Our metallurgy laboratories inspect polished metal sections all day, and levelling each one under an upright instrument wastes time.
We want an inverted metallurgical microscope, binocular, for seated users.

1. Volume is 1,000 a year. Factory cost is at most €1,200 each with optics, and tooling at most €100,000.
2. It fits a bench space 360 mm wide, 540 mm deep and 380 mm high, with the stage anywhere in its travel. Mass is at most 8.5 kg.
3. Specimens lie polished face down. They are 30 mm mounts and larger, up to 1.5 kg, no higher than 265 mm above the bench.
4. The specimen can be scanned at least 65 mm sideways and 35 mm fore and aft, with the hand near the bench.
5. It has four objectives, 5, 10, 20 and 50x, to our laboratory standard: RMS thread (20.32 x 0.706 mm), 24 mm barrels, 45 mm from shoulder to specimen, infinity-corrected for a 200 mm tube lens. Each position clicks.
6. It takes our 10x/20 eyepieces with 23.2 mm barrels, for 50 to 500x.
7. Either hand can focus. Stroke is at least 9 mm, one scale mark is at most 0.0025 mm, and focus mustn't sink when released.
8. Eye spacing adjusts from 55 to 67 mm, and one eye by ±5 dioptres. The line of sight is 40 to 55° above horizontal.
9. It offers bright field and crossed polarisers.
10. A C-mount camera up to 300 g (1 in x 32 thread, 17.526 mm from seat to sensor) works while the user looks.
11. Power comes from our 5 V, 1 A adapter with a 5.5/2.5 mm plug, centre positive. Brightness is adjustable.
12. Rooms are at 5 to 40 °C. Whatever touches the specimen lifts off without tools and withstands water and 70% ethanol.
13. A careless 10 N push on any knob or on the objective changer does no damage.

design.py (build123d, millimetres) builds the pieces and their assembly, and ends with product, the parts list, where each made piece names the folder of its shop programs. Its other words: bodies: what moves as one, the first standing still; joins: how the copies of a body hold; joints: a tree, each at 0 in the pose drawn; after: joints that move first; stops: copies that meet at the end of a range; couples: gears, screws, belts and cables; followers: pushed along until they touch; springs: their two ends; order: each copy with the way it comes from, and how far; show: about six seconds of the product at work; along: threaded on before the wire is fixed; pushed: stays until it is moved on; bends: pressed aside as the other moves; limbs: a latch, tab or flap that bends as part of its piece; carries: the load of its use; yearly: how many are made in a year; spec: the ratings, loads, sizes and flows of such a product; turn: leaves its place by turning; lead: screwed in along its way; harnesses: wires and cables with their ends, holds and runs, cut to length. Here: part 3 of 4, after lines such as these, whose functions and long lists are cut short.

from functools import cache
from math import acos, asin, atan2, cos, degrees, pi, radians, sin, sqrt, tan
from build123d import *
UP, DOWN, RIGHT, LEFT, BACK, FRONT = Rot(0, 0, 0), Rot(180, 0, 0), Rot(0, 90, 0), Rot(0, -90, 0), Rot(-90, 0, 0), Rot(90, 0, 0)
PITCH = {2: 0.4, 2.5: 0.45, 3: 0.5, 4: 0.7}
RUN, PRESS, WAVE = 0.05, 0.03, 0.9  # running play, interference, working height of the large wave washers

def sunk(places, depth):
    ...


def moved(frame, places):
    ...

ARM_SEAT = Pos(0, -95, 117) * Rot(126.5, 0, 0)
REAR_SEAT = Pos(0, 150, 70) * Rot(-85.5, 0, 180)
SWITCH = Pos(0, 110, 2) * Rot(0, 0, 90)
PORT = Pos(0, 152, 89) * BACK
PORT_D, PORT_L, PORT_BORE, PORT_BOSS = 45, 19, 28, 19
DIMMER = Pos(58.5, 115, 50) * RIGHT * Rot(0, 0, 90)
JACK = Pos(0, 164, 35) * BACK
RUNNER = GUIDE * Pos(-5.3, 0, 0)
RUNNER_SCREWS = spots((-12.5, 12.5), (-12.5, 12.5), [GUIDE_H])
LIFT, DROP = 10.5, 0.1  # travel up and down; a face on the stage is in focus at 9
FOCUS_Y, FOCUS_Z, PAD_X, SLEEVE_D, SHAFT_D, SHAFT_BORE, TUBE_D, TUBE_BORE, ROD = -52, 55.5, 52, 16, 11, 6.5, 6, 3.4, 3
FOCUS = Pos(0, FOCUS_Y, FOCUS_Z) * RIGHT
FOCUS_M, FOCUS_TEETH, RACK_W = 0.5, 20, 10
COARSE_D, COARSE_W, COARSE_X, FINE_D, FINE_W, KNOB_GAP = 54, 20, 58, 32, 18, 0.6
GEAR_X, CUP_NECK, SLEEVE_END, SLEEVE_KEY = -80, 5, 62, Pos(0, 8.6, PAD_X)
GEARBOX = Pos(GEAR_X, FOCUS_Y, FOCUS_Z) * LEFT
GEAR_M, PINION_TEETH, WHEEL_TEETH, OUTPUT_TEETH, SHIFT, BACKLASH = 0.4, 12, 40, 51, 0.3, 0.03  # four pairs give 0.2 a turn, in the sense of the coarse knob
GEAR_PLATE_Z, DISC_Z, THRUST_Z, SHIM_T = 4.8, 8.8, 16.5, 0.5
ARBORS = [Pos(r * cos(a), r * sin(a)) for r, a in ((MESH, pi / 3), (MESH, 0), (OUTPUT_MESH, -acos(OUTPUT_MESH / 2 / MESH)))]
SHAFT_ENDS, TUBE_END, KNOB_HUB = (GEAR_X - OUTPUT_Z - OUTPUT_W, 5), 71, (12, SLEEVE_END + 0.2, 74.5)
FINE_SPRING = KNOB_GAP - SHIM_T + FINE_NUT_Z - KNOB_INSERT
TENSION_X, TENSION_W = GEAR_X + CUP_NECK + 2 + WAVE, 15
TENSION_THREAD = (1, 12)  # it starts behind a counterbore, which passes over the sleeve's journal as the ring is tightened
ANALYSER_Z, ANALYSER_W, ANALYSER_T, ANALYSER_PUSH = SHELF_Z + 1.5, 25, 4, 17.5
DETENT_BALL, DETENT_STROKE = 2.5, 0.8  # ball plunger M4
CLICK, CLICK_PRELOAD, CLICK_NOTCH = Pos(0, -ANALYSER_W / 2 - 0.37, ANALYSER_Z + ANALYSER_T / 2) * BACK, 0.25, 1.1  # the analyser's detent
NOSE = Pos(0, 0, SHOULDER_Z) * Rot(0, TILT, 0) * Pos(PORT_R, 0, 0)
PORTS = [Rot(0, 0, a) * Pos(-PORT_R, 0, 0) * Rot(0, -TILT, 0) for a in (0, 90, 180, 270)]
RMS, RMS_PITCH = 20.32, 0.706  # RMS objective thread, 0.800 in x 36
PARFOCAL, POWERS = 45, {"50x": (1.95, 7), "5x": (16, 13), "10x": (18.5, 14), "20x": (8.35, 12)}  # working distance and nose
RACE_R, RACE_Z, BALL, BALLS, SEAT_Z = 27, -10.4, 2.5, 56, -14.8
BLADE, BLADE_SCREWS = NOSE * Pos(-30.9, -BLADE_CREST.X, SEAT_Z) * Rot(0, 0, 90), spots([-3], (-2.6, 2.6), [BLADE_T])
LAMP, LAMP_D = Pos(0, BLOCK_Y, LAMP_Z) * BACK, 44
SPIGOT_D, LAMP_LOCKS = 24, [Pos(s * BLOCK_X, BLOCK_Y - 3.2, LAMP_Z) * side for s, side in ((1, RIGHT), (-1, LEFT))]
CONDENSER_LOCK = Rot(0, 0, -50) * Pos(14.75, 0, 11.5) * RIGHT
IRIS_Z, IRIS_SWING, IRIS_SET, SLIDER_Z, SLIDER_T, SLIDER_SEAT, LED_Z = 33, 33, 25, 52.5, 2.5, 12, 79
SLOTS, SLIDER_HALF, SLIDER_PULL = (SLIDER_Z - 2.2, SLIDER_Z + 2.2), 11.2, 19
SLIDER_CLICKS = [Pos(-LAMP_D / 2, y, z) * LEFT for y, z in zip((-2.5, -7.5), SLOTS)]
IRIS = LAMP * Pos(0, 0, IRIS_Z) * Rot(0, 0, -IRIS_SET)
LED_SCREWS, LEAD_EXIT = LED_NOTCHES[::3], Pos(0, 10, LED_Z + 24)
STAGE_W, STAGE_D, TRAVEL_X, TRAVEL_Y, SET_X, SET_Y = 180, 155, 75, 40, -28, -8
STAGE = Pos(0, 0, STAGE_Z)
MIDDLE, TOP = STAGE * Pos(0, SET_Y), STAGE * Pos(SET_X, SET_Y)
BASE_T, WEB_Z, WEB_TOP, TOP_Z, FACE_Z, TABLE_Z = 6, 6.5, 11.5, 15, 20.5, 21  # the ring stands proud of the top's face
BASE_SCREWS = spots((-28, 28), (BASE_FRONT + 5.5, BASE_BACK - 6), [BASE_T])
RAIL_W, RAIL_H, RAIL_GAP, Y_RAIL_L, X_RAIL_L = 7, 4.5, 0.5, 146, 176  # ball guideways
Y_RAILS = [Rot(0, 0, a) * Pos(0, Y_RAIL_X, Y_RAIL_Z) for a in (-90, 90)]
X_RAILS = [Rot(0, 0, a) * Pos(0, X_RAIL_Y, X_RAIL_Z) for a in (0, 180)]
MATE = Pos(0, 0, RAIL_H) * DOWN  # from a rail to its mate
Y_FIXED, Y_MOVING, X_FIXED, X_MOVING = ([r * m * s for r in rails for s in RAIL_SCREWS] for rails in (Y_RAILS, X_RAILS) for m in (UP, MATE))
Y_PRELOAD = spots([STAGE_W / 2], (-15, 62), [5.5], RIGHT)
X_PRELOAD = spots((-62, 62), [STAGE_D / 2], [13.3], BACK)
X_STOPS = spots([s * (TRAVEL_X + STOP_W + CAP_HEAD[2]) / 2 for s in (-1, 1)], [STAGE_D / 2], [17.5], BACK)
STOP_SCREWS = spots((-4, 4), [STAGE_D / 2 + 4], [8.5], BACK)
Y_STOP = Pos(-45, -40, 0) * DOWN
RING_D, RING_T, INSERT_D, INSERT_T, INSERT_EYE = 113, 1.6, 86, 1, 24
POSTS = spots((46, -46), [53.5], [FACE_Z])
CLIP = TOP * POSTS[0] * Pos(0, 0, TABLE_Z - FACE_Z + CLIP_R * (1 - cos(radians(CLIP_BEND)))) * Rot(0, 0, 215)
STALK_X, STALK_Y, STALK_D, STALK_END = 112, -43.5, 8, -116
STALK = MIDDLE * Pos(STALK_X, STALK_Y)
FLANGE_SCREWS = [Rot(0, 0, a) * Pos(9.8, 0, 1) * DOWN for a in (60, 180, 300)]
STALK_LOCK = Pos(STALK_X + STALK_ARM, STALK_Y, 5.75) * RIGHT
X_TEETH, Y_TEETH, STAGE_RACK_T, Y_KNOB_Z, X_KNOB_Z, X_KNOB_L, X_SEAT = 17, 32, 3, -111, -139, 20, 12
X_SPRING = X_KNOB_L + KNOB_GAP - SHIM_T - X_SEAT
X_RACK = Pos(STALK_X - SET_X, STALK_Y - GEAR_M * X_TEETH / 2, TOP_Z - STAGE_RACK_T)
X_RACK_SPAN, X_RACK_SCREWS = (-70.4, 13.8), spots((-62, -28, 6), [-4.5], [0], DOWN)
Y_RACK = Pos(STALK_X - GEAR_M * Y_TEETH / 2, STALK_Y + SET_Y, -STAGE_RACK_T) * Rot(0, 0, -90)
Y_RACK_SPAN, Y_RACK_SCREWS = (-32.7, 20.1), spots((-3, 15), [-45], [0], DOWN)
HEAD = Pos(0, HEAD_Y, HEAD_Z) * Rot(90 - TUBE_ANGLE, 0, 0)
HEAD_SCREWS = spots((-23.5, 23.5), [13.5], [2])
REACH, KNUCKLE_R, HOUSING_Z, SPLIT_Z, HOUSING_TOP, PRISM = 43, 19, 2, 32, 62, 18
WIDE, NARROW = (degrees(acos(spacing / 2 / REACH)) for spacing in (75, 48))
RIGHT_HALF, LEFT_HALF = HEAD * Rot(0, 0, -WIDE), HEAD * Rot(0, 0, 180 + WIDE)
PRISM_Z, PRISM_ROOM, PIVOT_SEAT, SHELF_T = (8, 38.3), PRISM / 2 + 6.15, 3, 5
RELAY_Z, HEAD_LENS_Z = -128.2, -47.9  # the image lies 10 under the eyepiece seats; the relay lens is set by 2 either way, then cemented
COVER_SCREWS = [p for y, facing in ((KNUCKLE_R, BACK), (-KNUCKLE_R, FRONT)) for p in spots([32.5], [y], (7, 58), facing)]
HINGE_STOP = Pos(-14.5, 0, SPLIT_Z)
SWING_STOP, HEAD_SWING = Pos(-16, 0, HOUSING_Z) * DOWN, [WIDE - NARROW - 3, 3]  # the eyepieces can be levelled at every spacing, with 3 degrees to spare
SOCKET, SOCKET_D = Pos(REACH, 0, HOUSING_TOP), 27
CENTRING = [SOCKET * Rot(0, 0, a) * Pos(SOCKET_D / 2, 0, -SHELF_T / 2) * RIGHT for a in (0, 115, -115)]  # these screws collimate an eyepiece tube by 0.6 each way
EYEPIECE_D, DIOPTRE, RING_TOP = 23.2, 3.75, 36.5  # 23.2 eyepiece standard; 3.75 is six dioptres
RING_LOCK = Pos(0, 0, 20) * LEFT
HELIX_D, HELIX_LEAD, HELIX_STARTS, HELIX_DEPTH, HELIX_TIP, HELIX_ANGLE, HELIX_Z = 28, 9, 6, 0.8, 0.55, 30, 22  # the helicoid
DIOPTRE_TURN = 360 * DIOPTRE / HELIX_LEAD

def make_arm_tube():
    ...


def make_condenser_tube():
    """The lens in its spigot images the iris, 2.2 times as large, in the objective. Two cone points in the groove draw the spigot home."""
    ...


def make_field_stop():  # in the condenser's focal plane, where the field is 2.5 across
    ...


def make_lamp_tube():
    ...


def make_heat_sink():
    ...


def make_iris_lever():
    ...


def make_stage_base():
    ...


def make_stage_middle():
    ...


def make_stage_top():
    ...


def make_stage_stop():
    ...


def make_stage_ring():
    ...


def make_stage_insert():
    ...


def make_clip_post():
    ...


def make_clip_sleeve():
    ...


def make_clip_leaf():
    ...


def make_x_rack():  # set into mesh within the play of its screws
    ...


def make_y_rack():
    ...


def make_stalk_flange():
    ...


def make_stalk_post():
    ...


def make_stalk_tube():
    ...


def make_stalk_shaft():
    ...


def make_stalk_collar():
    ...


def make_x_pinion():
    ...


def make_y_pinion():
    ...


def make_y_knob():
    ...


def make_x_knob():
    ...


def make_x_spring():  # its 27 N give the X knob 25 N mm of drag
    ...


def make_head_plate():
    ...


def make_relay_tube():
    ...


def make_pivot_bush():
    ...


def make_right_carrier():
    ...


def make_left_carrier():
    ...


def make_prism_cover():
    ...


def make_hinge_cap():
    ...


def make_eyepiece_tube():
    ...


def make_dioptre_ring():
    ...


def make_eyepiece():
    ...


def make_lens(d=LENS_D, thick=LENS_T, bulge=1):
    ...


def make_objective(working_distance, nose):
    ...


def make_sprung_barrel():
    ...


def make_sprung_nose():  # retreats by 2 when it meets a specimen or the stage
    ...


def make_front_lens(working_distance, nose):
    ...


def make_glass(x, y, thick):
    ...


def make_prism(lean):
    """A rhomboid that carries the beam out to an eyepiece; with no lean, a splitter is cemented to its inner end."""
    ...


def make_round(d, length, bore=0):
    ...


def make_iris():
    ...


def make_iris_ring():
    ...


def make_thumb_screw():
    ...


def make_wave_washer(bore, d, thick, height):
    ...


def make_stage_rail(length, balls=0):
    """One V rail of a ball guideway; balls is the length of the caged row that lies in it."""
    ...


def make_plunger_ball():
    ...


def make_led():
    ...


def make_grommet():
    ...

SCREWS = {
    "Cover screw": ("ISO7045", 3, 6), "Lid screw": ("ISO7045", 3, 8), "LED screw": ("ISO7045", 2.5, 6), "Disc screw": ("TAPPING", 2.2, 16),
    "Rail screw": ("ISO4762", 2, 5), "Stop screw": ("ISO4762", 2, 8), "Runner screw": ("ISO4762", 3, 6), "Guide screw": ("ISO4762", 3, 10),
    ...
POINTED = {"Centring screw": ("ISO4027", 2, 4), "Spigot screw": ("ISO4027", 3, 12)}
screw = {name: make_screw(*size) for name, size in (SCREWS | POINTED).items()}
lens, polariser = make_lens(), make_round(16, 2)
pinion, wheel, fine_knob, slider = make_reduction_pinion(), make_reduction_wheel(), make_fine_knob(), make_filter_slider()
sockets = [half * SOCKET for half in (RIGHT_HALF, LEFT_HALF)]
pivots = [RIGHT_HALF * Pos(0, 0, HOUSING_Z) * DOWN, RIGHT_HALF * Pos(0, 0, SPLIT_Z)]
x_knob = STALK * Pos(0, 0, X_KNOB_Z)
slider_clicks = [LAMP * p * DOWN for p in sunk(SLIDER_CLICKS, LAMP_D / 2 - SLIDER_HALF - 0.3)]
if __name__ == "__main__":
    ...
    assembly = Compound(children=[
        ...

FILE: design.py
        *[p * make_plunger_ball() for p in sunk([CLICK], CLICK_PRELOAD) + sunk(slider_clicks, DETENT_STROKE - 0.3)],  # Detent ball
        NOSE * PORTS[0] * make_sprung_barrel(),  # Objective 50x-1
        NOSE * PORTS[0] * make_sprung_nose(),  # Nose 50x-1
        NOSE * PORTS[0] * make_front_lens(*POWERS["50x"]),  # Front lens 50x-1
        NOSE * PORTS[1] * make_objective(*POWERS["5x"]),  # Objective 5x-1
        NOSE * PORTS[1] * make_front_lens(*POWERS["5x"]),  # Front lens 5x-1
        NOSE * PORTS[2] * make_objective(*POWERS["10x"]),  # Objective 10x-1
        NOSE * PORTS[2] * make_front_lens(*POWERS["10x"]),  # Front lens 10x-1
        NOSE * PORTS[3] * make_objective(*POWERS["20x"]),  # Objective 20x-1
        NOSE * PORTS[3] * make_front_lens(*POWERS["20x"]),  # Front lens 20x-1

        LAMP * make_condenser_tube(),  # Condenser tube-1
        LAMP * Pos(0, 0, 1) * DOWN * make_lens(20, 7, 4),  # Condenser lens-1
        LAMP * make_field_stop(),  # Field stop-1
        LAMP * CONDENSER_LOCK * Pos(0, 0, 0.25) * screw["Lamp set screw"],  # Lamp set screw-1
        *[p * screw["Spigot screw"] for p in sunk(LAMP_LOCKS, 1.45)],  # Spigot screw
        LAMP * make_lamp_tube(),  # Lamp tube-1
        IRIS * make_iris(),  # Iris-1
        IRIS * make_iris_ring(),  # Iris ring-1
        IRIS * RIGHT * make_iris_lever(),  # Iris lever-1
        *[LAMP * Pos(0, 0, z) * Rot(0, a, 0) * Pos(0, 0, -SLIDER_T / 2) * slider for z, a in zip(SLOTS, (0, 180))],  # Filter slider
        LAMP * Pos(0, 0, SLOTS[1] - 1) * polariser,  # Blue filter-1
        LAMP * Pos(0, 0, 62) * make_lens(20, 7, 4),  # Collector lens-1
        LAMP * make_heat_sink(),  # Heat sink-1
        LAMP * make_led(),  # LED-1
        *[LAMP * p * screw["LED screw"] for p in LED_SCREWS],  # LED screw
        LAMP * LEAD_EXIT * make_grommet(),  # Grommet-1

        STAGE * make_stage_base(),  # Stage base-1
        MIDDLE * make_stage_middle(),  # Stage middle-1
        TOP * make_stage_top(),  # Stage top-1
        *[p * screw["Stage screw"] for p in moved(STAGE, BASE_SCREWS)],  # Stage screw
        *[STAGE * p * make_stage_rail(Y_RAIL_L, 100) for p in Y_RAILS],  # Y ball rail
        *[MIDDLE * p * MATE * make_stage_rail(Y_RAIL_L) for p in Y_RAILS],  # Y running rail
        *[MIDDLE * p * make_stage_rail(X_RAIL_L, 100) for p in X_RAILS],  # X ball rail
        *[TOP * p * MATE * make_stage_rail(X_RAIL_L) for p in X_RAILS],  # X running rail
        *[STAGE * p * screw["Base rail screw"] for p in Y_FIXED],  # Base rail screw
        *[p * screw["Rail screw"] for p in moved(MIDDLE, Y_MOVING + X_FIXED) + moved(TOP, X_MOVING + X_STOPS)],  # Rail screw
        *[p * screw["Preload screw"] for p in moved(MIDDLE, sunk(Y_PRELOAD, 5)) + moved(TOP, sunk(X_PRELOAD, 0.5))],  # Preload screw
        MIDDLE * make_stage_stop(),  # Stage stop-1
        *[MIDDLE * p * screw["Stop screw"] for p in STOP_SCREWS],  # Stop screw
        STAGE * Y_STOP * make_thumb_screw(),  # Stop thumb screw-1
        TOP * X_RACK * make_x_rack(),  # X rack-1
        *[TOP * X_RACK * p * screw["X rack screw"] for p in sunk(X_RACK_SCREWS, 2)],  # X rack screw
        STAGE * Y_RACK * make_y_rack(),  # Y rack-1
        *[STAGE * Y_RACK * p * screw["Y rack screw"] for p in Y_RACK_SCREWS],  # Y rack screw
        TOP * Pos(0, 0, TABLE_Z) * make_stage_ring(),  # Stage ring-1
        TOP * Pos(0, 0, TABLE_Z - INSERT_T) * make_stage_insert(),  # Stage insert-1
        TOP * POSTS[0] * make_clip_post(),  # Clip post-1
        CLIP * make_clip_sleeve(),  # Clip sleeve-1
        CLIP * make_clip_leaf(),  # Clip leaf-1
        STALK * make_stalk_flange(),  # Stalk flange-1
        *[STALK * p * screw["Flange screw"] for p in FLANGE_SCREWS],  # Flange screw
        MIDDLE * STALK_LOCK * Pos(0, 0, -1.5 - RUN / 2) * screw["Stalk set screw"],  # Stalk set screw-1
        STALK * make_stalk_post(),  # Stalk post-1
        STALK * make_stalk_tube(),  # Stalk tube-1
        STALK * make_stalk_shaft(),  # Stalk shaft-1
        STALK * make_stalk_collar(),  # Stalk collar-1
        STALK * Pos(0, 0, Y_KNOB_Z - 0.6) * make_wave_washer(8.2, 12, 0.15, 0.6),  # Stalk wave washer-1
        STALK * Rot(0, 0, -90) * make_x_pinion(),  # X pinion-1
        STALK * make_y_pinion(),  # Y pinion-1
        x_knob * Pos(0, 0, X_SEAT) * make_x_spring(),  # X spring-1
        x_knob * make_x_knob(),  # X knob-1
        STALK * Pos(0, 0, Y_KNOB_Z) * make_y_knob(),  # Y knob-1

        HEAD * make_head_plate(),  # Head plate-1
        *[HEAD * p * screw["Head screw"] for p in sunk(HEAD_SCREWS, 3)],  # Head screw
        HEAD * make_relay_tube(),  # Relay tube-1
        HEAD * make_arm_tube(),  # Arm tube-1
        HEAD * Pos(0, 0, RELAY_Z) * DOWN * lens,  # Relay lens-1
        HEAD * Pos(0, 0, HEAD_LENS_Z) * lens,  # Head lens-1
        RIGHT_HALF * make_right_carrier(),  # Right carrier-1
        LEFT_HALF * make_left_carrier(),  # Left carrier-1
        *[p * make_pivot_bush() for p in pivots],  # Pivot bush
        pivots[0] * Pos(0, 0, PIVOT_SEAT) * make_wave_washer(20.3, 28, 0.5, WAVE),  # Swing wave washer-1
        pivots[1] * Pos(0, 0, PIVOT_SEAT) * make_wave_washer(20.3, 28, 0.4, WAVE),  # Hinge wave washer-1
        *[RIGHT_HALF * p * Pos(0, 0, -4) * make_round(3, 6) for p in (HINGE_STOP, SWING_STOP)],  # Hinge stop pin
        LEFT_HALF * Pos(0, 0, HOUSING_TOP) * make_hinge_cap(),  # Hinge cap-1
        RIGHT_HALF * Pos(0, 0, PRISM_Z[0]) * make_prism(0),  # Splitter prism-1
        RIGHT_HALF * Pos(REACH, 0, PRISM_Z[0] + 2 * PRISM) * make_glass(PRISM, PRISM, PRISM),  # Compensating glass-1
        LEFT_HALF * Pos(0, 0, PRISM_Z[1]) * make_prism(PRISM),  # Rhomboid prism-1
        *[half * make_prism_cover() for half in (RIGHT_HALF, LEFT_HALF)],  # Prism cover
        *[p * screw["Small sunk screw"] for p in moved(RIGHT_HALF, COVER_SCREWS) + moved(LEFT_HALF, COVER_SCREWS)],  # Small sunk screw
        *[p * make_eyepiece_tube() for p in sockets],  # Eyepiece tube
        *[half * p * screw["Centring screw"] for half in (RIGHT_HALF, LEFT_HALF) for p in sunk(CENTRING, -2.95)],  # Centring screw
        *[p * make_dioptre_ring() for p in sockets],  # Dioptre ring
        *[p * RING_LOCK * Pos(0, 0, r) * screw["Ring set screw"] for p, r in zip(sockets, (16, 16.3))],  # Ring set screw
        STALK * Pos(RUN / 2 - 7, 0, STALK_END + 2.2) * LEFT * screw["Ring set screw"],  # Ring set screw-3
        *[p * make_eyepiece() for p in sunk(sockets, -RING_TOP)],  # Eyepiece
        *[p * make_lens(23) for p in sunk(sockets, -RING_TOP - 19)],  # Eye lens
    ])


def at(place, x=0, y=0, z=0):
    return [round(v, 3) for v in (place * Pos(x, y, z)).position]


def way(place):
    return [round(v, 5) for v in Plane(place).z_dir]


def copies(name, first, last=None):
    return [f"{name}-{k}" for k in range(first, (last or first) + 1)]


def thread(male, d, pitch, z0, z1, place=UP):
    return {"male": male, "d": d, "pitch": pitch, "from": at(place, z=z0), "to": at(place, z=z1)}


def made(material, finish, *names):
    return {name: {"folder": name.lower().replace(" ", "_"), "material": material, "finish": finish} for name in names}


def bought(what, material, finish, grams, *names):
    return {name: {"bought": what, "material": material, "finish": finish, **({"grams": grams} if grams else {})} for name in names}


def glass(what, grams, *names, finish="clear glass"):
    return bought(what, "glass", finish, grams, *names)


def put(what, side=None, travel=30):
    step = {"put": [what] if isinstance(what, str) else what}
    return {**step, "from": way(side), "travel": travel} if side else step


def group(name, first, *steps):
    return {"group": name, "steps": [put(first), *steps]}


def joint(name, kind, on, place, span=None, **more):
    return {"name": name, "type": kind, "on": on, "moves": name, "at": at(place), "axis": way(place), **({"range": span} if span else {}), **more}


def act(name, moves, grip, place, by, curve, source="worked"):
    return {"act": name, "joint": moves, "from": curve[0][0], "to": curve[-1][0], "grip": grip, "at": place, "hold": "Frame-1", "by": by, "curve": curve, "source": source}


ALUMINIUM, BRASS, STEEL, C45 = "aluminium 6061-T6", "brass C360", "stainless steel 303", "steel C45"
OBJECTIVE = {"Objective": ("brass", "chrome", 70), "Front lens": ("glass", "clear glass", None)}
pieces = {
    **made("aluminium A356", "#f1f1f1 paint", "Frame"),
    **made("ABS", "#c9c9c9 plastic", "Arm cover"),
    **made("ABS", "#f1f1f1 plastic", "Rear cover"),
    **made("ABS", "#232325 plastic", "Coarse knob", "Gear knob", "Fine knob", "Dimmer knob", "X knob", "Y knob", "Prism cover", "Hinge cap", "Knob cap"),
    **made("galvanised steel DX51D", "zinc steel", "Bottom plate"),
    **made(ALUMINIUM, "#343436 anodised", "Stage base", "Stage middle", "Stage top", "Stage stop"),
    **made(STEEL, "blackened steel", "Stage ring"),
    **made(ALUMINIUM, "black anodised", "Port flange", "Camera adapter", "Optics bar", "Optics block", "Carriage", "Gear disc", "Tension ring", "Reflector block", "Block lid",
           "Analyser slider", "Nosepiece wedge", "Condenser tube", "Lamp tube", "Heat sink", "Filter slider", "Stalk collar", "Head plate", "Relay tube",
           "Right carrier", "Left carrier", "Dioptre ring", "Optics lid", "Mirror mount", "Camera tube", "Arm tube", "Field stop"),
    **made(BRASS, "blackened brass", "Eyepiece tube", "Turret seat"),
    **made(BRASS, "brass", "Focus sleeve", "Focus rack", "Reduction wheel", "Output wheel", "Pivot bush", "Coarse hub", "Gear plate", "Gear spacer"),
    **made(BRASS, "chrome", "Turret", "Stalk tube"),
    **made(C45, "chrome", "Clip post", "Iris lever"),
    **made(C45, "blackened steel", "Output pinion", "Pinion shaft"),
    **made(C45, "nickel", "X pinion"),
    **made("spring steel", "bright steel", "Fine spring", "X spring"),
    **made(BRASS, "nickel", "X rack", "Y rack", "Clip sleeve", "Stalk flange"),
    **made(STEEL, "stainless steel", "Coarse tube", "Fine shaft", "Fine pinion", "Reduction pinion", "Turret stud", "Stalk post", "Stalk shaft", "Y pinion"),
    **made("stainless steel 304", "stainless steel", "Stage insert"),
    **made("stainless spring steel 301", "stainless steel", "Clip leaf", "Detent blade"),
    **made("acetal (POM)", "black plastic", "Friction washer"),
    **made("FR4", "green", "Driver board"),
    **{name: {"bought": f"{kind} {'' if kind == 'TAPPING' else 'M'}{d}x{length}"} for name, (kind, d, length) in SCREWS.items()},
    **{name: {"bought": size} for name, size in {
        "Foot": "FOOT 16x4.5", "Standoff": "STANDOFF M3x8", "Sleeve nut": "ISO4035 M14x1", "Focus stop pin": "ISO2338 5x24", "Bar dowel": "ISO2338 4x10",
        "Hinge stop pin": "ISO2338 3x6", "Sleeve pin": "ISO2338 3x6", "Knob insert": "INSERT M3x6", "Knob nut": "ISO4032 M3"}.items()},
    **bought("shim ring 3 x 6 x 0.5, steel, DIN 988", "steel strip, cold rolled", "steel", 0.08, "Thrust washer"),
    **bought("C-mount dust cap, female", "PP", "black plastic", 1, "Port cap"),
    **bought("hardened dowel pin ISO 8734, 2 x 12", "hardened steel", "ground steel", 0.3, "Gear pin"),
    **bought("wave spring washer 20 x 28 x 0.3, for 20 mm shaft, 40 N", "spring steel", "bright steel", 0.7, "Wave washer"),
    **bought("wave spring washer 20 x 28 x 0.4, for 20 mm shaft, 90 N", "spring steel", "bright steel", 0.9, "Hinge wave washer"),
    **bought("wave spring washer 8 x 12 x 0.15, for 8 mm shaft, 20 N", "spring steel", "blackened steel", 0.1, "Stalk wave washer"),
    **bought("wave spring washer 20 x 28 x 0.5, for 20 mm shaft, 170 N", "spring steel", "bright steel", 1.1, "Swing wave washer"),
    **bought("wave spring washer 4 x 9 x 0.15, for 4 mm shaft, 20 N", "spring steel", "blackened steel", 0.08, "Turret spring washer"),
    **bought("knurled thumb screw M3 x 10, with collar, head 12 x 7.5", "steel", "blackened steel", 4, "Stop thumb screw"),
    **bought("profile rail and carriage miniature 15, long, 70 long, 6.37 kN", "bearing steel", "ground steel", 83, "Guide rail", "Guide runner"),
    **bought(f"linear ball guideway, two V rails with caged balls, {Y_RAIL_L} long", "bearing steel", "blackened steel", 28, "Y ball rail", "Y running rail"),
    **bought(f"linear ball guideway, two V rails with caged balls, {X_RAIL_L} long", "bearing steel", "blackened steel", 34, "X ball rail", "X running rail"),
    **bought(f"thrust ball cage 54 mm with {BALLS} balls of {BALL} mm", "bearing steel", "bright steel", 4.5, "Ball ring"),
    **bought("ball plunger M4 x 9, slot, steel, 4 to 9 N", "hardened steel", "blackened steel", None, "Detent plunger", "Detent ball"),
    **bought("iris diaphragm in a 30 mm mount, aperture 0.7 to 5", "brass", "blackened steel", 6, "Iris", "Iris ring"),
    **bought("wide-field eyepiece 10x/20, barrel 23.2", "aluminium", "#141416 paint", 50, "Eyepiece"),
    **glass("wide-field eyepiece 10x/20, barrel 23.2", 12, "Eye lens", finish="dark blue glass"),
    **glass("achromatic doublet 20 mm, f 100 mm, coated 400-700 nm", 4, "Tube lens"),
    **glass("achromatic doublet 20 mm, f 75 mm, coated 400-700 nm", 4, "Relay lens"),
    **glass("achromatic doublet 20 mm, f 150 mm, coated 400-700 nm", 4, "Head lens"),
    **glass("relay achromat 12.5 mm, f 25 mm, coated 400-700 nm", 2, "Camera lens"),
    **glass("aspheric condenser lens 20 mm, f 25 mm", 4, "Condenser lens"),
    **glass("frosted collector lens 20 mm, f 25 mm, glass", 4, "Collector lens"),
    **glass("front-surface mirror 18 x 24 x 3", 3, "Fold mirror"),
    **glass("plate beam splitter 50:50, 24 x 23 x 1", 1.4, "Half mirror"),
    **glass("cube beam splitter 20:80, 18 mm", 15, "Camera splitter"),
    **glass("rhomboid prism 18 mm with cemented 50:50 splitter", 42, "Splitter prism"),
    **glass("rhomboid prism 18 mm", 35, "Rhomboid prism"),
    **glass("polished glass cube 18 mm", 15, "Compensating glass"),  # gives both eyes the same path through glass
    **glass("linear polarising filter 16 x 2", 1, "Polariser", finish="grey glass"),
    **glass("blue filter glass 16 x 2", 1, "Blue filter", finish="blue glass"),
    **bought("white power LED 3 W on a 20 mm star board, with leads", "aluminium", "white plastic", 2, "LED"),
    **bought("strain relief grommet for a 5 mm hole, bore 2.6", "silicone", "black rubber", None, "Grommet"),
    **bought("rotary potentiometer 16 mm, 10k linear, D shaft 20, M7", "zinc steel", "zinc steel", 4, "Potentiometer", "Potentiometer shaft"),
    **bought("thin brass nut M7 x 0.75, 10 across flats", "brass", "nickel", 0.8, "Potentiometer nut"),
    **bought("DC power socket 5.5 x 2.5 with two solder tags, M12, 24 V 5 A", "pa6, glass-filled", "black plastic", 2.3, "Jack", "Jack nut"),
    **bought("rectangular rocker switch 21 x 15, cut-out 19.2 x 13, 1-pole, 6 A", "pa66", "black plastic", 1.8, "Switch", "Switch rocker"),
}
for power, aperture in zip(POWERS, ("0.70", "0.13", "0.25", "0.40")):
    for name, make_up in OBJECTIVE.items():
        pieces |= bought(f"plan metallurgical objective {power}/{aperture}, infinity, RMS", *make_up, f"{name} {power}")
pieces["Nose 50x"] = {**pieces["Objective 50x"], "grams": 8}
for name, (kind, d, length) in POINTED.items():
    pieces |= bought(f"cone point set screw ISO 4027, M{d} x {length}", "steel", "blackened steel", None, name)
    pieces[name]["threads"] = [thread(True, d, PITCH[d], 0, 0.375 * d - length)]
for name in ("Wave washer", "Hinge wave washer", "Swing wave washer", "Stalk wave washer", "Turret spring washer", "Clip leaf", "Detent blade"):
    pieces[name]["flexible"] = True
for name, threads in {
    **{f"Objective {power}": [thread(True, RMS, RMS_PITCH, -4.5, 0)] for power in POWERS},
    "Turret": [thread(False, RMS, RMS_PITCH, 0, -7, p) for p in PORTS],
    "Turret stud": [thread(True, 3, 0.5, SEAT_Z - 0.5, RACE_Z - 1.4)], "Turret seat": [thread(False, 3, 0.5, SEAT_Z, RACE_Z - 0.4)],
    "Focus sleeve": [thread(True, 20, 1, TENSION_X + 2, -PAD_X), thread(True, 14, 1, PAD_X, SLEEVE_END)], "Tension ring": [thread(False, 20, 1, *TENSION_THREAD)],
    "Condenser tube": [thread(False, 36, 0.75, 25, 29.5)], "Heat sink": [thread(True, 30, 0.75, LED_Z, LED_Z + 4.5)],
    "Lamp tube": [thread(True, 36, 0.75, 24, 28), thread(False, 30, 0.75, LED_Z - 1, LED_Z + 6)],
    "Iris lever": [thread(True, 2, 0.4, 11.5, 13.8)], "Iris ring": [thread(False, 2, 0.4, 14.8, 11, RIGHT)],
    "Clip post": [thread(True, 4, 0.7, -5.5, -1.2)], "Stage top": [thread(False, 4, 0.7, 0, -5.5, p) for p in POSTS],
    "Camera adapter": [thread(True, 25.4, 0.794, PORT_L + 1.2, PORT_L + 4)], "Port cap": [thread(False, 25.4, 0.794, -2.8, 0)],
    "Coarse tube": [thread(True, TUBE_D, 0.5, SLEEVE_END, TUBE_END - 1.5)], "Coarse hub": [thread(False, TUBE_D, 0.5, KNOB_HUB[1], TUBE_END - 0.75)],
    "Head plate": [thread(False, 30, 1, -14, -6)], "Relay tube": [thread(True, 30, 1, -12.5, -8)], "Pivot bush": [thread(True, 18, 0.75, -5.5, -1.2)],
    "Right carrier": [thread(False, 18, 0.75, HOUSING_Z, PRISM_Z[0]), thread(False, 18, 0.75, SPLIT_Z - 5.6, SPLIT_Z)],
    "Guide runner": [thread(False, 3, 0.5, 0, -4, p) for p in RUNNER_SCREWS], "Stop thumb screw": [thread(True, 3, 0.5, 0, -10)],
    "Detent plunger": [thread(True, 4, 0.7, -9, 0)], "Jack": [thread(True, 12, 1, -14, 0)], "Jack nut": [thread(False, 12, 1, 0, 4.3)],
    "Potentiometer": [thread(True, 7, 0.75, 1, 7)], "Potentiometer nut": [thread(False, 7, 0.75, 0, 2.5)],
}.items():
    pieces[name]["threads"] = threads

FOCUS_RATE, X_RATE, Y_RATE = (pi * m * n / 360 for m, n in ((FOCUS_M, FOCUS_TEETH), (GEAR_M, X_TEETH), (GEAR_M, Y_TEETH)))  # mm a degree
REDUCTION, CLOSING, LIFT_RANGE = PINION_TEETH / WHEEL_TEETH, 2 * (NARROW - WIDE), [-DROP, LIFT]
X_RANGE, Y_RANGE = [-TRAVEL_X / 2 - SET_X, TRAVEL_X / 2 - SET_X], [-TRAVEL_Y / 2 - SET_Y, TRAVEL_Y / 2 - SET_Y]
IRIS_RANGE = [IRIS_SET - IRIS_SWING, IRIS_SET + IRIS_SWING]
TENSION_RANGE = [360 * (TENSION_X + TENSION_W + PAD_X), 360 * (WAVE - 0.3)]  # from the frame to the flattened wave washer
USUAL = "usual for such a unit"
PINIONS = {1: "Reduction pinion-1", 2: "Reduction pinion-2", 3: "Output pinion-1"}
SLIDERS = {1: "polariser", 2: "filter"}

product = {
    "name": "Inverted metallurgical microscope",
    "yearly": 1000,
    "pieces": pieces,
    "bodies": {
        "frame": ["Frame-1"],
        "coarse": ["Gear knob-1", "Gear plate-1", "Gear disc-1", *copies("Disc screw", 1, 3), *copies("Gear pin", 1, 2), *copies("Gear spacer", 1, 2),
                   "Coarse tube-1", "Coarse hub-1", "Coarse knob-1"],
        "fine": ["Fine shaft-1", "Fine pinion-1", "Fine spring-1", *[c for name in ("Fine knob", "Knob insert", "Knob nut", "Knob cap", "Thrust washer") for c in copies(name, 1, 2)]],
        **{f"gear {k}": [f"Reduction wheel-{k}", PINIONS[k]] for k in (1, 2, 3)},
        "pinion": ["Pinion shaft-1", "Output wheel-1"],
        "tension": ["Tension ring-1"],

        "lift": ["Carriage-1", "Guide runner-1", *copies("Runner screw", 1, 4), "Focus rack-1", *copies("Rack screw", 1, 2), "Reflector block-1", "Block lid-1",
                 *copies("Lid screw", 1, 2), *copies("Block screw", 1, 4), "Half mirror-1", "Analyser stop screw-1", "Nosepiece wedge-1", *copies("Mount screw", 1, 2),
                 "Detent blade-1", *copies("Blade screw", 1, 2), "Turret seat-1", *copies("Seat screw", 1, 2), "Ball ring-1", "Turret stud-1", "Turret spring washer-1",
                 *copies("Detent plunger", 1, 3), "Condenser tube-1", "Condenser lens-1", "Field stop-1", "Lamp set screw-1", *copies("Spigot screw", 1, 2),
                 "Lamp tube-1", "Iris-1", "Collector lens-1", "Heat sink-1", "Grommet-1", "LED-1", *copies("LED screw", 1, 2)],
        "turret": ["Turret-1", *[f"Objective {power}-1" for power in POWERS], *[f"Front lens {power}-1" for power in list(POWERS)[1:]]],
        "nose": ["Nose 50x-1", "Front lens 50x-1"],
        "analyser": ["Analyser slider-1", "Polariser-1"],
        "analyser detent": ["Detent ball-1"],
        **{f"{name} detent": [f"Detent ball-{k + 1}"] for k, name in SLIDERS.items()},
        "polariser": ["Filter slider-1", "Polariser-2"],
        "filter": ["Filter slider-2", "Blue filter-1"],
        "iris": ["Iris ring-1", "Iris lever-1"],
        "stage y": ["Stage middle-1", *copies("Y running rail", 1, 2), *copies("X ball rail", 1, 2), *copies("Rail screw", 1, 12), *copies("Preload screw", 1, 2),
                    "Stage stop-1", *copies("Stop screw", 1, 2), "Stalk post-1", "Stalk collar-1", "Stalk wave washer-1", "Ring set screw-3", "Stalk set screw-1",
                    "Stalk flange-1", *copies("Flange screw", 1, 3)],
        "stage x": ["Stage top-1", *copies("X running rail", 1, 2), *copies("Rail screw", 13, 20), *copies("Preload screw", 3, 4), "X rack-1",
                    *copies("X rack screw", 1, 3), "Stage ring-1", "Clip post-1"],
        "y knob": ["Stalk tube-1", "Y pinion-1", "Y knob-1"],
        "x knob": ["Stalk shaft-1", "X pinion-1", "X knob-1", "X spring-1", "Thrust washer-3", "Knob insert-3", "Knob nut-3"],
        "insert": ["Stage insert-1"],
        "clip": ["Clip sleeve-1", "Clip leaf-1"],
        "head swing": ["Right carrier-1", *copies("Pivot bush", 1, 2), "Swing wave washer-1", "Hinge wave washer-1", *copies("Hinge stop pin", 1, 2), "Splitter prism-1", "Compensating glass-1",
                       "Prism cover-1", *copies("Small sunk screw", 1, 4), "Eyepiece tube-1", *copies("Centring screw", 1, 3), "Dioptre ring-1", "Ring set screw-1"],  # the right ring is set once and locked
        "eye spacing": ["Left carrier-1", "Hinge cap-1", "Rhomboid prism-1", "Prism cover-2", *copies("Small sunk screw", 5, 8), "Eyepiece tube-2", *copies("Centring screw", 4, 6)],
        "dioptre": ["Dioptre ring-2", "Ring set screw-2"],
        "right eyepiece": ["Eyepiece-1", "Eye lens-1"],
        "left eyepiece": ["Eyepiece-2", "Eye lens-2"],
        "dimmer": ["Potentiometer shaft-1", "Dimmer knob-1", "Knob set screw-1"],
        "switch": ["Switch rocker-1"],
        "port cap": ["Port cap-1"],
    },
    "joins": [
        *[[foot, "Bottom plate-1", "glue"] for foot in copies("Foot", 1, 4)],
        *[[pin, "Gear plate-1", "glue"] for pin in copies("Gear pin", 1, 2)],
        *[[pin, "Optics bar-1", "press"] for pin in copies("Bar dowel", 1, 4)],
        *[[standoff, "Bottom plate-1", "press"] for standoff in copies("Standoff", 1, 4)],  # self-clinching
        *[[a, b, "glue"] for a, b in (
            ("Fold mirror-1", "Mirror mount-1"), ("Camera splitter-1", "Optics block-1"), ("Tube lens-1", "Optics block-1"), ("Camera lens-1", "Camera adapter-1"),
            ("Half mirror-1", "Reflector block-1"), ("Polariser-1", "Analyser slider-1"), ("Polariser-2", "Filter slider-1"), ("Blue filter-1", "Filter slider-2"),
            ("Iris-1", "Lamp tube-1"), ("Collector lens-1", "Lamp tube-1"), ("Relay lens-1", "Relay tube-1"), ("Head lens-1", "Relay tube-1"),
            ("Splitter prism-1", "Right carrier-1"), ("Compensating glass-1", "Splitter prism-1"), ("Rhomboid prism-1", "Left carrier-1"),
            ("Hinge cap-1", "Left carrier-1"), ("Grommet-1", "Heat sink-1"), ("Condenser lens-1", "Condenser tube-1"), ("Camera tube-1", "Camera adapter-1"),
            ("Arm tube-1", "Relay tube-1"), ("Knob cap-1", "Fine knob-1"), ("Knob cap-2", "Fine knob-2"))],
        *[[a, b, "press"] for a, b in (
            ("Focus stop pin-1", "Optics block-1"), ("Sleeve pin-1", "Frame-1"), ("Hinge stop pin-1", "Right carrier-1"), ("Hinge stop pin-2", "Right carrier-1"),
            *zip(copies("Knob insert", 1, 3), ("Fine knob-1", "Fine knob-2", "X knob-1")), *zip(copies("Reduction wheel", 1, 3), PINIONS.values()),
            ("Output wheel-1", "Pinion shaft-1"), ("Gear plate-1", "Coarse tube-1"), ("Coarse knob-1", "Coarse hub-1"), ("Y pinion-1", "Stalk tube-1"), ("Y knob-1", "Stalk tube-1"))],
        *[[a, b, "solder"] for a, b in (("Fine pinion-1", "Fine shaft-1"), ("X pinion-1", "Stalk shaft-1"), ("Stalk flange-1", "Stalk post-1"), ("Clip leaf-1", "Clip sleeve-1"))],
        *[[a, b, "glue"] for a, b in (  # thread locker
            ("Ring set screw-2", "Dioptre ring-2"), ("Turret stud-1", "Turret seat-1"), ("Sleeve nut-1", "Focus sleeve-1"), ("Coarse hub-1", "Coarse tube-1"),
            ("Detent plunger-1", "Reflector block-1"), ("Analyser stop screw-1", "Reflector block-1"), ("Detent plunger-2", "Lamp tube-1"), ("Detent plunger-3", "Lamp tube-1"))],
        ["Switch-1", "Rear cover-1", "snap"], ["Stage ring-1", "Stage top-1", "rests"],
    ],
    "joints": [
        joint("coarse", "hinge", "frame", FOCUS, [v / FOCUS_RATE for v in LIFT_RANGE], holds_by=["Friction washer-1", "Gear knob-1"]),
        joint("fine", "hinge", "coarse", FOCUS, holds_by=["Thrust washer-2", "Gear disc-1"]),  # at a focus stop it turns on, and the gear knob slips back
        *[joint(f"gear {k}", "hinge", "coarse", GEARBOX * arbor * DOWN) for k, arbor in enumerate(ARBORS, 1)],
        joint("pinion", "hinge", "coarse", FOCUS),  # it runs in the frame's sleeve, and turns by the sum of coarse and fine
        joint("tension", "screw", "frame", GEARBOX, TENSION_RANGE, pitch=1),
        joint("lift", "slide", "frame", Pos(at(RUNNER)), LIFT_RANGE),
        joint("turret", "hinge", "lift", NOSE, holds_by=["Detent blade-1", "Turret-1"]),
        joint("nose", "slide", "turret", NOSE * PORTS[0] * Pos(0, 0, 36) * DOWN, [0, 2]),
        joint("analyser", "slide", "lift", Pos(0, 0, ANALYSER_Z + 2) * RIGHT, [-ANALYSER_PUSH, 0], holds_by=["Detent ball-1", "Analyser slider-1"]),
        joint("analyser detent", "slide", "lift", CLICK * DOWN, [-CLICK_PRELOAD, DETENT_STROKE - CLICK_PRELOAD]),
        *[joint(name, "slide", "lift", Pos(at(LAMP, z=SLOTS[k - 1])), [0, SLIDER_SEAT + SLIDER_PULL + 1.5], comes_out=True, holds_by=[f"Detent ball-{k + 1}", f"Filter slider-{k}"])
          for k, name in SLIDERS.items()],
        *[joint(f"{name} detent", "slide", "lift", LAMP * SLIDER_CLICKS[k - 1], [0.3 - DETENT_STROKE, 0.3]) for k, name in SLIDERS.items()],
        joint("iris", "hinge", "lift", IRIS, IRIS_RANGE, holds_by=["Iris-1", "Iris ring-1"]),
        joint("stage y", "slide", "frame", MIDDLE * BACK, Y_RANGE),
        joint("stage x", "slide", "stage y", TOP * RIGHT, X_RANGE),
        joint("y knob", "hinge", "stage y", STALK, [v / Y_RATE for v in Y_RANGE], holds_by=["Stalk wave washer-1", "Stalk tube-1"]),
        joint("x knob", "hinge", "stage y", STALK, [v / X_RATE for v in X_RANGE], holds_by=["Thrust washer-3", "Stalk collar-1"]),
        joint("clip", "turn-slide", "stage x", CLIP, {"slide": [0, 40], "turn": [-180, 180]}, loose=True),  # pressed on a specimen, it cocks fast on its post
        joint("insert", "slide", "stage x", TOP, [0, 15], loose=True, after={"clip.turn": 90}),
        joint("head swing", "hinge", "frame", HEAD, HEAD_SWING, holds_by=["Swing wave washer-1", "Head plate-1"]),
        joint("eye spacing", "hinge", "head swing", HEAD, [0, CLOSING], holds_by=["Hinge wave washer-1", "Left carrier-1"]),
        joint("dioptre", "screw", "eye spacing", LEFT_HALF * SOCKET, [-DIOPTRE_TURN, DIOPTRE_TURN], pitch=HELIX_LEAD),
        joint("right eyepiece", "slide", "head swing", RIGHT_HALF * SOCKET, [0, 22], loose=True),
        joint("left eyepiece", "slide", "dioptre", LEFT_HALF * SOCKET, [0, 22], loose=True),
        joint("dimmer", "hinge", "frame", DIMMER * DOWN, [0, 300]),
        joint("port cap", "screw", "frame", PORT, [0, 1440], pitch=0.794, comes_out=True),
        joint("switch", "hinge", "frame", REAR_SEAT * SWITCH * Pos(0, 0, 1) * BACK, [0, 20], holds_by=["Switch-1", "Switch rocker-1"]),
    ],
    "stops": [
        *[{"joint": name, "at": v / rate, "between": ["Carriage-1", "Focus stop pin-1"]} for name, rate in (("lift", 1), ("coarse", FOCUS_RATE)) for v in LIFT_RANGE],
        *[{"joint": "stage y", "at": v, "between": ["Stage middle-1", "Stop thumb screw-1"]} for v in Y_RANGE],
        *[{"joint": "stage x", "at": v, "between": [screw, "Stage stop-1"]} for v, screw in zip(X_RANGE, ("Rail screw-20", "Rail screw-19"))],
        *[{"joint": "iris", "at": v, "between": ["Iris lever-1", "Lamp tube-1"]} for v in IRIS_RANGE],
        *[{"joint": "eye spacing", "at": v, "between": ["Left carrier-1", "Hinge stop pin-1"]} for v in (0, CLOSING)],
        *[{"joint": "head swing", "at": v, "between": ["Head plate-1", "Hinge stop pin-2"]} for v in HEAD_SWING],
        {"joint": "dioptre", "at": -DIOPTRE_TURN, "between": ["Dioptre ring-2", "Eyepiece tube-2"]},
        {"joint": "dioptre", "at": DIOPTRE_TURN, "between": ["Ring set screw-2", "Eyepiece tube-2"]},
        *[{"joint": name, "at": 0, "between": [f"Filter slider-{k}", "Lamp tube-1"]} for k, name in SLIDERS.items()],
        *[{"joint": "analyser", "at": v, "between": ["Analyser slider-1", "Analyser stop screw-1"]} for v in (-ANALYSER_PUSH, 0)],
    ],
    "couples": [
        {"follows": "gear 1", "drive": "fine", "ratio": -REDUCTION, "between": ["Reduction wheel-1", "Fine pinion-1"]},
        *[{"follows": f"gear {k + 1}", "drive": f"gear {k}", "ratio": -REDUCTION, "between": [f"Reduction wheel-{k + 1}", PINIONS[k]]} for k in (1, 2)],
        {"follows": "pinion", "drive": "gear 3", "ratio": -PINION_TEETH / OUTPUT_TEETH, "between": ["Output wheel-1", "Output pinion-1"]},
        {"follows": "stage y", "drive": "y knob", "ratio": Y_RATE, "between": ["Y rack-1", "Y pinion-1"]},  # the rack stands, and the pinion rolls along it
        {"follows": "stage x", "drive": "x knob", "ratio": X_RATE, "between": ["X rack-1", "X pinion-1"]},
    ],
    "followers": [
        {"joint": "detent", "between": ["detent", "Turret-1"], "toward": -1},
        {"joint": "nose", "between": ["Nose 50x-1", "Stage ring-1", "Stage insert-1"], "toward": -1},
        {"joint": "analyser detent", "between": ["Detent ball-1", "Analyser slider-1"], "toward": -1},
        *[{"joint": f"{name} detent", "between": [f"Detent ball-{k + 1}", f"Filter slider-{k}"], "toward": -1} for k, name in SLIDERS.items()],
        {"joint": "lift", "between": ["Focus rack-1", "Pinion shaft-1"], "pushed": True},  # a rack and pinion with two drives, always in mesh
    ],
    "limbs": [{"name": "detent", "of": "Detent blade-1", "box": [[0.5, -3, -1], [20, 3, 6]], "at": at(BLADE, 0.5), "axis": way(BLADE * BACK), "range": [0, 4.5]}],
    "springs": [{"copy": "Fine spring-1", "from": ["fine", at(GEARBOX, z=COARSE_W + SHIM_T)], "to": ["fine", at(GEARBOX, z=COARSE_W + SHIM_T + FINE_SPRING)]},
                {"copy": "X spring-1", "from": ["x knob", at(STALK, z=X_KNOB_Z + X_SEAT)], "to": ["x knob", at(STALK, z=X_KNOB_Z + X_SEAT + X_SPRING)]}],
    "bends": [["Wave washer-1", "Tension ring-1"]],
    "carries": [{"on": ["Stage insert-1"], "newtons": 20}],
    "harnesses": [
        {"name": "Lamp", "after": "Clamp set screw-1",  # the leads come on the LED, and are threaded through the heat sink as it is screwed on
         "ends": {"plug": {"board": "Driver board-1", "ref": "J3", "fitted_in_place": True, "keyed": "red housing"},
                  "led": {"on": "LED-1", "by": "lead", "at": at(LAMP, -6.5, 0, LED_Z - 1.6), "out": way(LAMP * Rot(-150, 0, 0)), "pitch": 1.5}},
         "holds": {"exit": {"by": "Grommet-1", "at": at(LAMP * LEAD_EXIT, z=-1.75), "along": way(LAMP)}},
         "runs": [["led", 42, at(LAMP, -4, 6, LED_Z - 7), at(LAMP * LEAD_EXIT, z=-26), "exit", 155, [-22, 132, 120], [-32, 115, 90], [-30, 98, 55], "plug"]],
         "wires": [["+5V", "plug.1", "led.1", "AWG24 silicone red", 0.7], ["LED", "plug.2", "led.2", "AWG24 silicone black", 0.7]]},
        {"name": "Dimmer", "after": "Clamp set screw-1",
         "ends": {"plug": {"board": "Driver board-1", "ref": "J2"},
                  "pot": {"on": "Potentiometer-1", "by": "solder", "at": at(DIMMER, 0, -17.5, -3.55), "out": way(DOWN), "row": way(BACK), "pitch": 5}},
         "runs": [["plug", 95, [20, 90, 50], [35, 108, 45], [48, 115, 20], "pot"]],
         "wires": [[net, f"plug.{k}", f"pot.{k}", f"AWG26 {colour}", 0.01] for k, net, colour in ((1, "GND", "black"), (2, "SET", "yellow"), (3, "REF", "red"))]},
        {"name": "Supply", "after": "Clamp set screw-1",
         "ends": {"plug": {"board": "Driver board-1", "ref": "J1"},
                  "jack": {"on": "Jack-1", "by": "solder", "at": at(JACK, -2, 0, -18.5), "out": way(FRONT), "row": way(RIGHT), "pitch": 4},
                  "switch": {"on": "Switch-1", "by": "solder", "at": at(REAR_SEAT * SWITCH, 3.5, 0, -20), "out": way(REAR_SEAT * DOWN), "row": way(REAR_SEAT * BACK), "pitch": 7}},
         "holds": {"fork": {"at": [-30, 128, 42], "along": way(UP)}, "wall": {"by": "tape", "on": "Frame-1", "at": [-52.6, 120, 110], "along": way(UP)}},
         "runs": [["plug", 45, "fork", 80, "wall", 130, [-40, 108, 175], "switch"], ["jack", 50, "fork"]],
         "wires": [["IN", "jack.2", "switch.1", "AWG22 red", 0.7], ["VIN", "switch.2", "plug.1", "AWG22 orange", 0.7], ["GND", "jack.1", "plug.2", "AWG22 black", 0.7]]},
    ],
    "order": [
        put("Frame-1"),
        put(["Potentiometer-1", "Potentiometer shaft-1"], LEFT), put("Potentiometer nut-1", RIGHT), put("Dimmer knob-1", RIGHT), put("Knob set screw-1", DOWN, 12),
        put("Jack-1", BACK), put("Jack nut-1", FRONT, 15),
        group("sleeve", "Focus sleeve-1", *[put(ring, RIGHT, 150) for ring in ("Gear knob-1", "Friction washer-1", "Wave washer-1", "Tension ring-1")]),
        put("@sleeve", LEFT, 130), put("Sleeve pin-1", RIGHT), put("Sleeve nut-1", RIGHT),
        group("pinion", "Pinion shaft-1", put("Output wheel-1", LEFT)), put("@pinion", LEFT, 110),
        group("gear plate", "Gear plate-1", put("Coarse tube-1", RIGHT), put(copies("Gear pin", 1, 2), LEFT), put("Output pinion-1", RIGHT), put("Reduction wheel-3", LEFT)),
        put("@gear plate", LEFT, 180), put("Gear spacer-1", LEFT),
        *[step for k in (2, 1) for step in (group(f"gear {k}", PINIONS[k], put(f"Reduction wheel-{k}", LEFT)), put(f"@gear {k}", LEFT))],
        group("fine shaft", "Fine shaft-1", put("Fine pinion-1", LEFT, 40)), put("@fine shaft", LEFT, 220), put(["Gear spacer-2", "Thrust washer-1"], LEFT),
        put("Gear disc-1", LEFT, 40), put(copies("Disc screw", 1, 3), LEFT), put("Thrust washer-2", LEFT), put("Fine spring-1", LEFT),
        group("coarse knob", "Coarse knob-1", put("Coarse hub-1", LEFT)), put("@coarse knob", RIGHT, 40),
        *[step for k, side in ((1, RIGHT), (2, LEFT)) for step in (
            group(f"fine knob {k}", f"Fine knob-{k}", put(f"Knob insert-{k}", side)), put(f"@fine knob {k}", side), put(f"Knob nut-{k}", side), put(f"Knob cap-{k}", side))],
        group("mirror", "Mirror mount-1", put("Fold mirror-1", UP)),
        group("carriage", "Reflector block-1", put("Half mirror-1", RIGHT, 45), put(["Detent plunger-1", "Detent ball-1"], FRONT), put("Carriage-1", DOWN),
              put(copies("Block screw", 1, 4), DOWN), put("Guide runner-1", RIGHT), put(copies("Runner screw", 1, 4), LEFT)),
        group("bar", "Optics bar-1", put(copies("Bar dowel", 1, 4), UP)),
        group("optics", "Optics block-1", put(copies("Tilt screw", 1, 3), DOWN), put("@mirror", RIGHT), put("Mirror screw-1", DOWN), put("Camera splitter-1", RIGHT),
              put("Optics lid-1", RIGHT), put(copies("Lid screw", 3, 6), RIGHT), put("Tube lens-1", UP), put("@bar", DOWN), put(copies("Bar screw", 5, 8), DOWN),
              put("Guide rail-1", LEFT), put(copies("Guide screw", 1, 2), LEFT), put("@carriage", UP, 90), put("Focus stop pin-1", LEFT)),
        put("@optics", DOWN, 160), put(copies("Bar screw", 1, 4), DOWN),
        {"put": ["Focus rack-1"], "path": [[0, 1.5, 0], [0, 0, -70]]}, put(copies("Rack screw", 1, 2), RIGHT, 20),  # the rack is set into mesh from below, then tightened
        group("analyser", "Analyser slider-1", put("Polariser-1", UP)), put("@analyser", RIGHT, 60), put("Analyser stop screw-1", BACK, 15),
        group("LED", "Heat sink-1", put("LED-1", FRONT), put(copies("LED screw", 1, 2), FRONT), put("Grommet-1", BACK)),
        group("condenser", "Condenser tube-1", put("Condenser lens-1", FRONT), put("Field stop-1", BACK), put("Lamp set screw-1", LAMP * CONDENSER_LOCK)),
        group("lamp", "Lamp tube-1", put("Collector lens-1", BACK), put("@LED", BACK), put(["Iris-1", "Iris ring-1"], FRONT), put("@condenser", FRONT),
              *[put([f"Detent plunger-{k}", f"Detent ball-{k}"], LEFT) for k in (2, 3)]),
        put("@lamp", BACK, 150), put("Iris lever-1", IRIS * RIGHT, 15),
        *[step for k, filter_glass in ((1, "Polariser-2"), (2, "Blue filter-1")) for step in (
            group(f"slider {k}", f"Filter slider-{k}", put(filter_glass, BACK)), put(f"@slider {k}", UP, 50))],
        put("Spigot screw-1", RIGHT, 15), put("Spigot screw-2", LEFT, 15),  # with the lamp turned until polariser and analyser are crossed
        put("Block lid-1", UP, 45), put(copies("Lid screw", 1, 2), RIGHT), put("Nosepiece wedge-1", UP), put(copies("Mount screw", 1, 2), UP),
        *[put(part, NOSE) for part in ("Detent blade-1", copies("Blade screw", 1, 2), "Turret seat-1", copies("Seat screw", 1, 2), "Ball ring-1", "Turret-1",
                                       "Turret spring washer-1", "Turret stud-1")],
        *[put([f"{name}-1" for name in pieces if name.endswith(f" {power}")], NOSE * port, 15) for power, port in zip(POWERS, PORTS)],
        group("middle", "Stage middle-1", put(copies("Y running rail", 1, 2), DOWN), put(copies("Rail screw", 1, 6), DOWN), put(copies("X ball rail", 1, 2), UP),
              put(copies("Rail screw", 7, 12), UP)),
        group("top", "Stage top-1", put([*copies("X running rail", 1, 2), "X rack-1"], DOWN), put(copies("Rail screw", 13, 18) + copies("X rack screw", 1, 3), DOWN)),
        group("stalk tube", "Stalk tube-1", put("Y pinion-1", UP), put("Y knob-1", DOWN)),
        group("stalk shaft", "Stalk shaft-1", put("X pinion-1", UP)),
        group("x knob", "X knob-1", put("Knob insert-3", DOWN)),
        group("stalk", "Stalk post-1", put("Stalk flange-1", UP), put("@stalk tube", DOWN, 130), put("Stalk wave washer-1", DOWN), put("Stalk collar-1", DOWN), put("Ring set screw-3", LEFT),
              put("@stalk shaft", UP, 160), *[put(part, DOWN) for part in ("Thrust washer-3", "X spring-1", "@x knob", "Knob nut-3")]),
        group("stage", "Stage base-1", put(copies("Y ball rail", 1, 2), UP), put(copies("Base rail screw", 1, 6), UP),
              put("@middle", BACK, 200), put(copies("Preload screw", 1, 2), RIGHT), put("Stop thumb screw-1", DOWN), put("@top", RIGHT, 230),
              put([*copies("Preload screw", 3, 4), *copies("Rail screw", 19, 20), "Stage stop-1"], BACK), put(copies("Stop screw", 1, 2), BACK),
              put("@stalk", DOWN), put(copies("Flange screw", 1, 3), DOWN), put("Stalk set screw-1", RIGHT), put("Y rack-1", DOWN), put(copies("Y rack screw", 1, 2), DOWN)),
        put("@stage", UP, 160), put(copies("Stage screw", 1, 4), UP), put("Stage ring-1", UP), put("Stage insert-1", UP), put("Clip post-1", UP),
        group("clip", "Clip sleeve-1", put("Clip leaf-1", DOWN)), put("@clip", UP, 50),
        group("relay", "Relay tube-1", put("Head lens-1", HEAD, 40), put("Relay lens-1", HEAD * DOWN), put("Arm tube-1", HEAD * DOWN)),
        group("right carrier", "Right carrier-1", put("Hinge stop pin-2", HEAD * DOWN)),
        group("head", "Head plate-1", put("@right carrier", HEAD), put("Swing wave washer-1", HEAD * DOWN), put("Pivot bush-1", HEAD * DOWN), put("@relay", HEAD * DOWN),
              *[put(part, HEAD, 70) for part in ("Hinge stop pin-1", "Left carrier-1", "Hinge wave washer-1", "Pivot bush-2")],
              put("Splitter prism-1", RIGHT_HALF * RIGHT, 70), put("Compensating glass-1", HEAD, 45), put("Rhomboid prism-1", LEFT_HALF * RIGHT, 70), put("Hinge cap-1", HEAD),
              *[step for k, half in ((1, RIGHT_HALF), (2, LEFT_HALF)) for step in (
                  put(f"Eyepiece tube-{k}", HEAD), *[put(f"Centring screw-{3 * k - 2 + n}", half * p, 8) for n, p in enumerate(CENTRING)],
                  put(f"Prism cover-{k}", half * RIGHT, 40), put(copies("Small sunk screw", 4 * k - 3, 4 * k - 2), half * BACK, 10),
                  put(copies("Small sunk screw", 4 * k - 1, 4 * k), half * FRONT, 10), {**put(f"Dioptre ring-{k}", HEAD, 14), "lead": HELIX_LEAD, "at": at(half * SOCKET)},
                  put(f"Ring set screw-{k}", half * LEFT, 8))]),
        put("@head", HEAD, 240), put(copies("Head screw", 1, 2), HEAD, 70),
        put(["Eyepiece-1", "Eye lens-1"], HEAD), put(["Eyepiece-2", "Eye lens-2"], HEAD),
        put("Port flange-1", BACK), put(copies("Port screw", 1, 3), BACK),
        group("adapter", "Camera adapter-1", put("Camera lens-1", FRONT), put("Camera tube-1", FRONT)), put("@adapter", BACK, 155), put("Port cap-1", BACK),
        put("Clamp set screw-1", RIGHT),
        group("rear cover", "Rear cover-1", put(["Switch-1", "Switch rocker-1"], REAR_SEAT)), put("@rear cover", REAR_SEAT, 40), put(copies("Cover screw", 5, 8), REAR_SEAT),
        put("Arm cover-1", ARM_SEAT), put(copies("Cover screw", 1, 4), ARM_SEAT),
        group("bottom", "Bottom plate-1", put(copies("Standoff", 1, 4) + copies("Foot", 1, 4), DOWN), put("Driver board-1", UP), put(copies("Cover screw", 15, 18), UP)),
        put("@bottom", DOWN), put(copies("Cover screw", 9, 14), DOWN),
    ],
    "spec": {
        "size": [240, 470, 330], "grams": 7000, "volts": 5, "watts": 3.5,
        "mates": [["Turret-1", "RMS nosepiece"], ["Objective 50x-1", "RMS objective"], ["Camera adapter-1", "C-mount male"]],
        "wetted": ["Stage insert-1", "Clip leaf-1"], "meets": ["water", "ethanol"], "range_c": [5, 40],
        "work": [
            {"drive": "coarse", "by": "hand", "out": "lift", "travel": LIFT, "newtons": 15},
            {"drive": "fine", "by": "finger", "out": "lift", "travel": 0.2, "newtons": 15},
            {"drive": "x knob", "by": "finger", "out": "stage x", "travel": TRAVEL_X, "newtons": 2},
            {"drive": "y knob", "by": "finger", "out": "stage y", "travel": TRAVEL_Y, "newtons": 2},
        ],
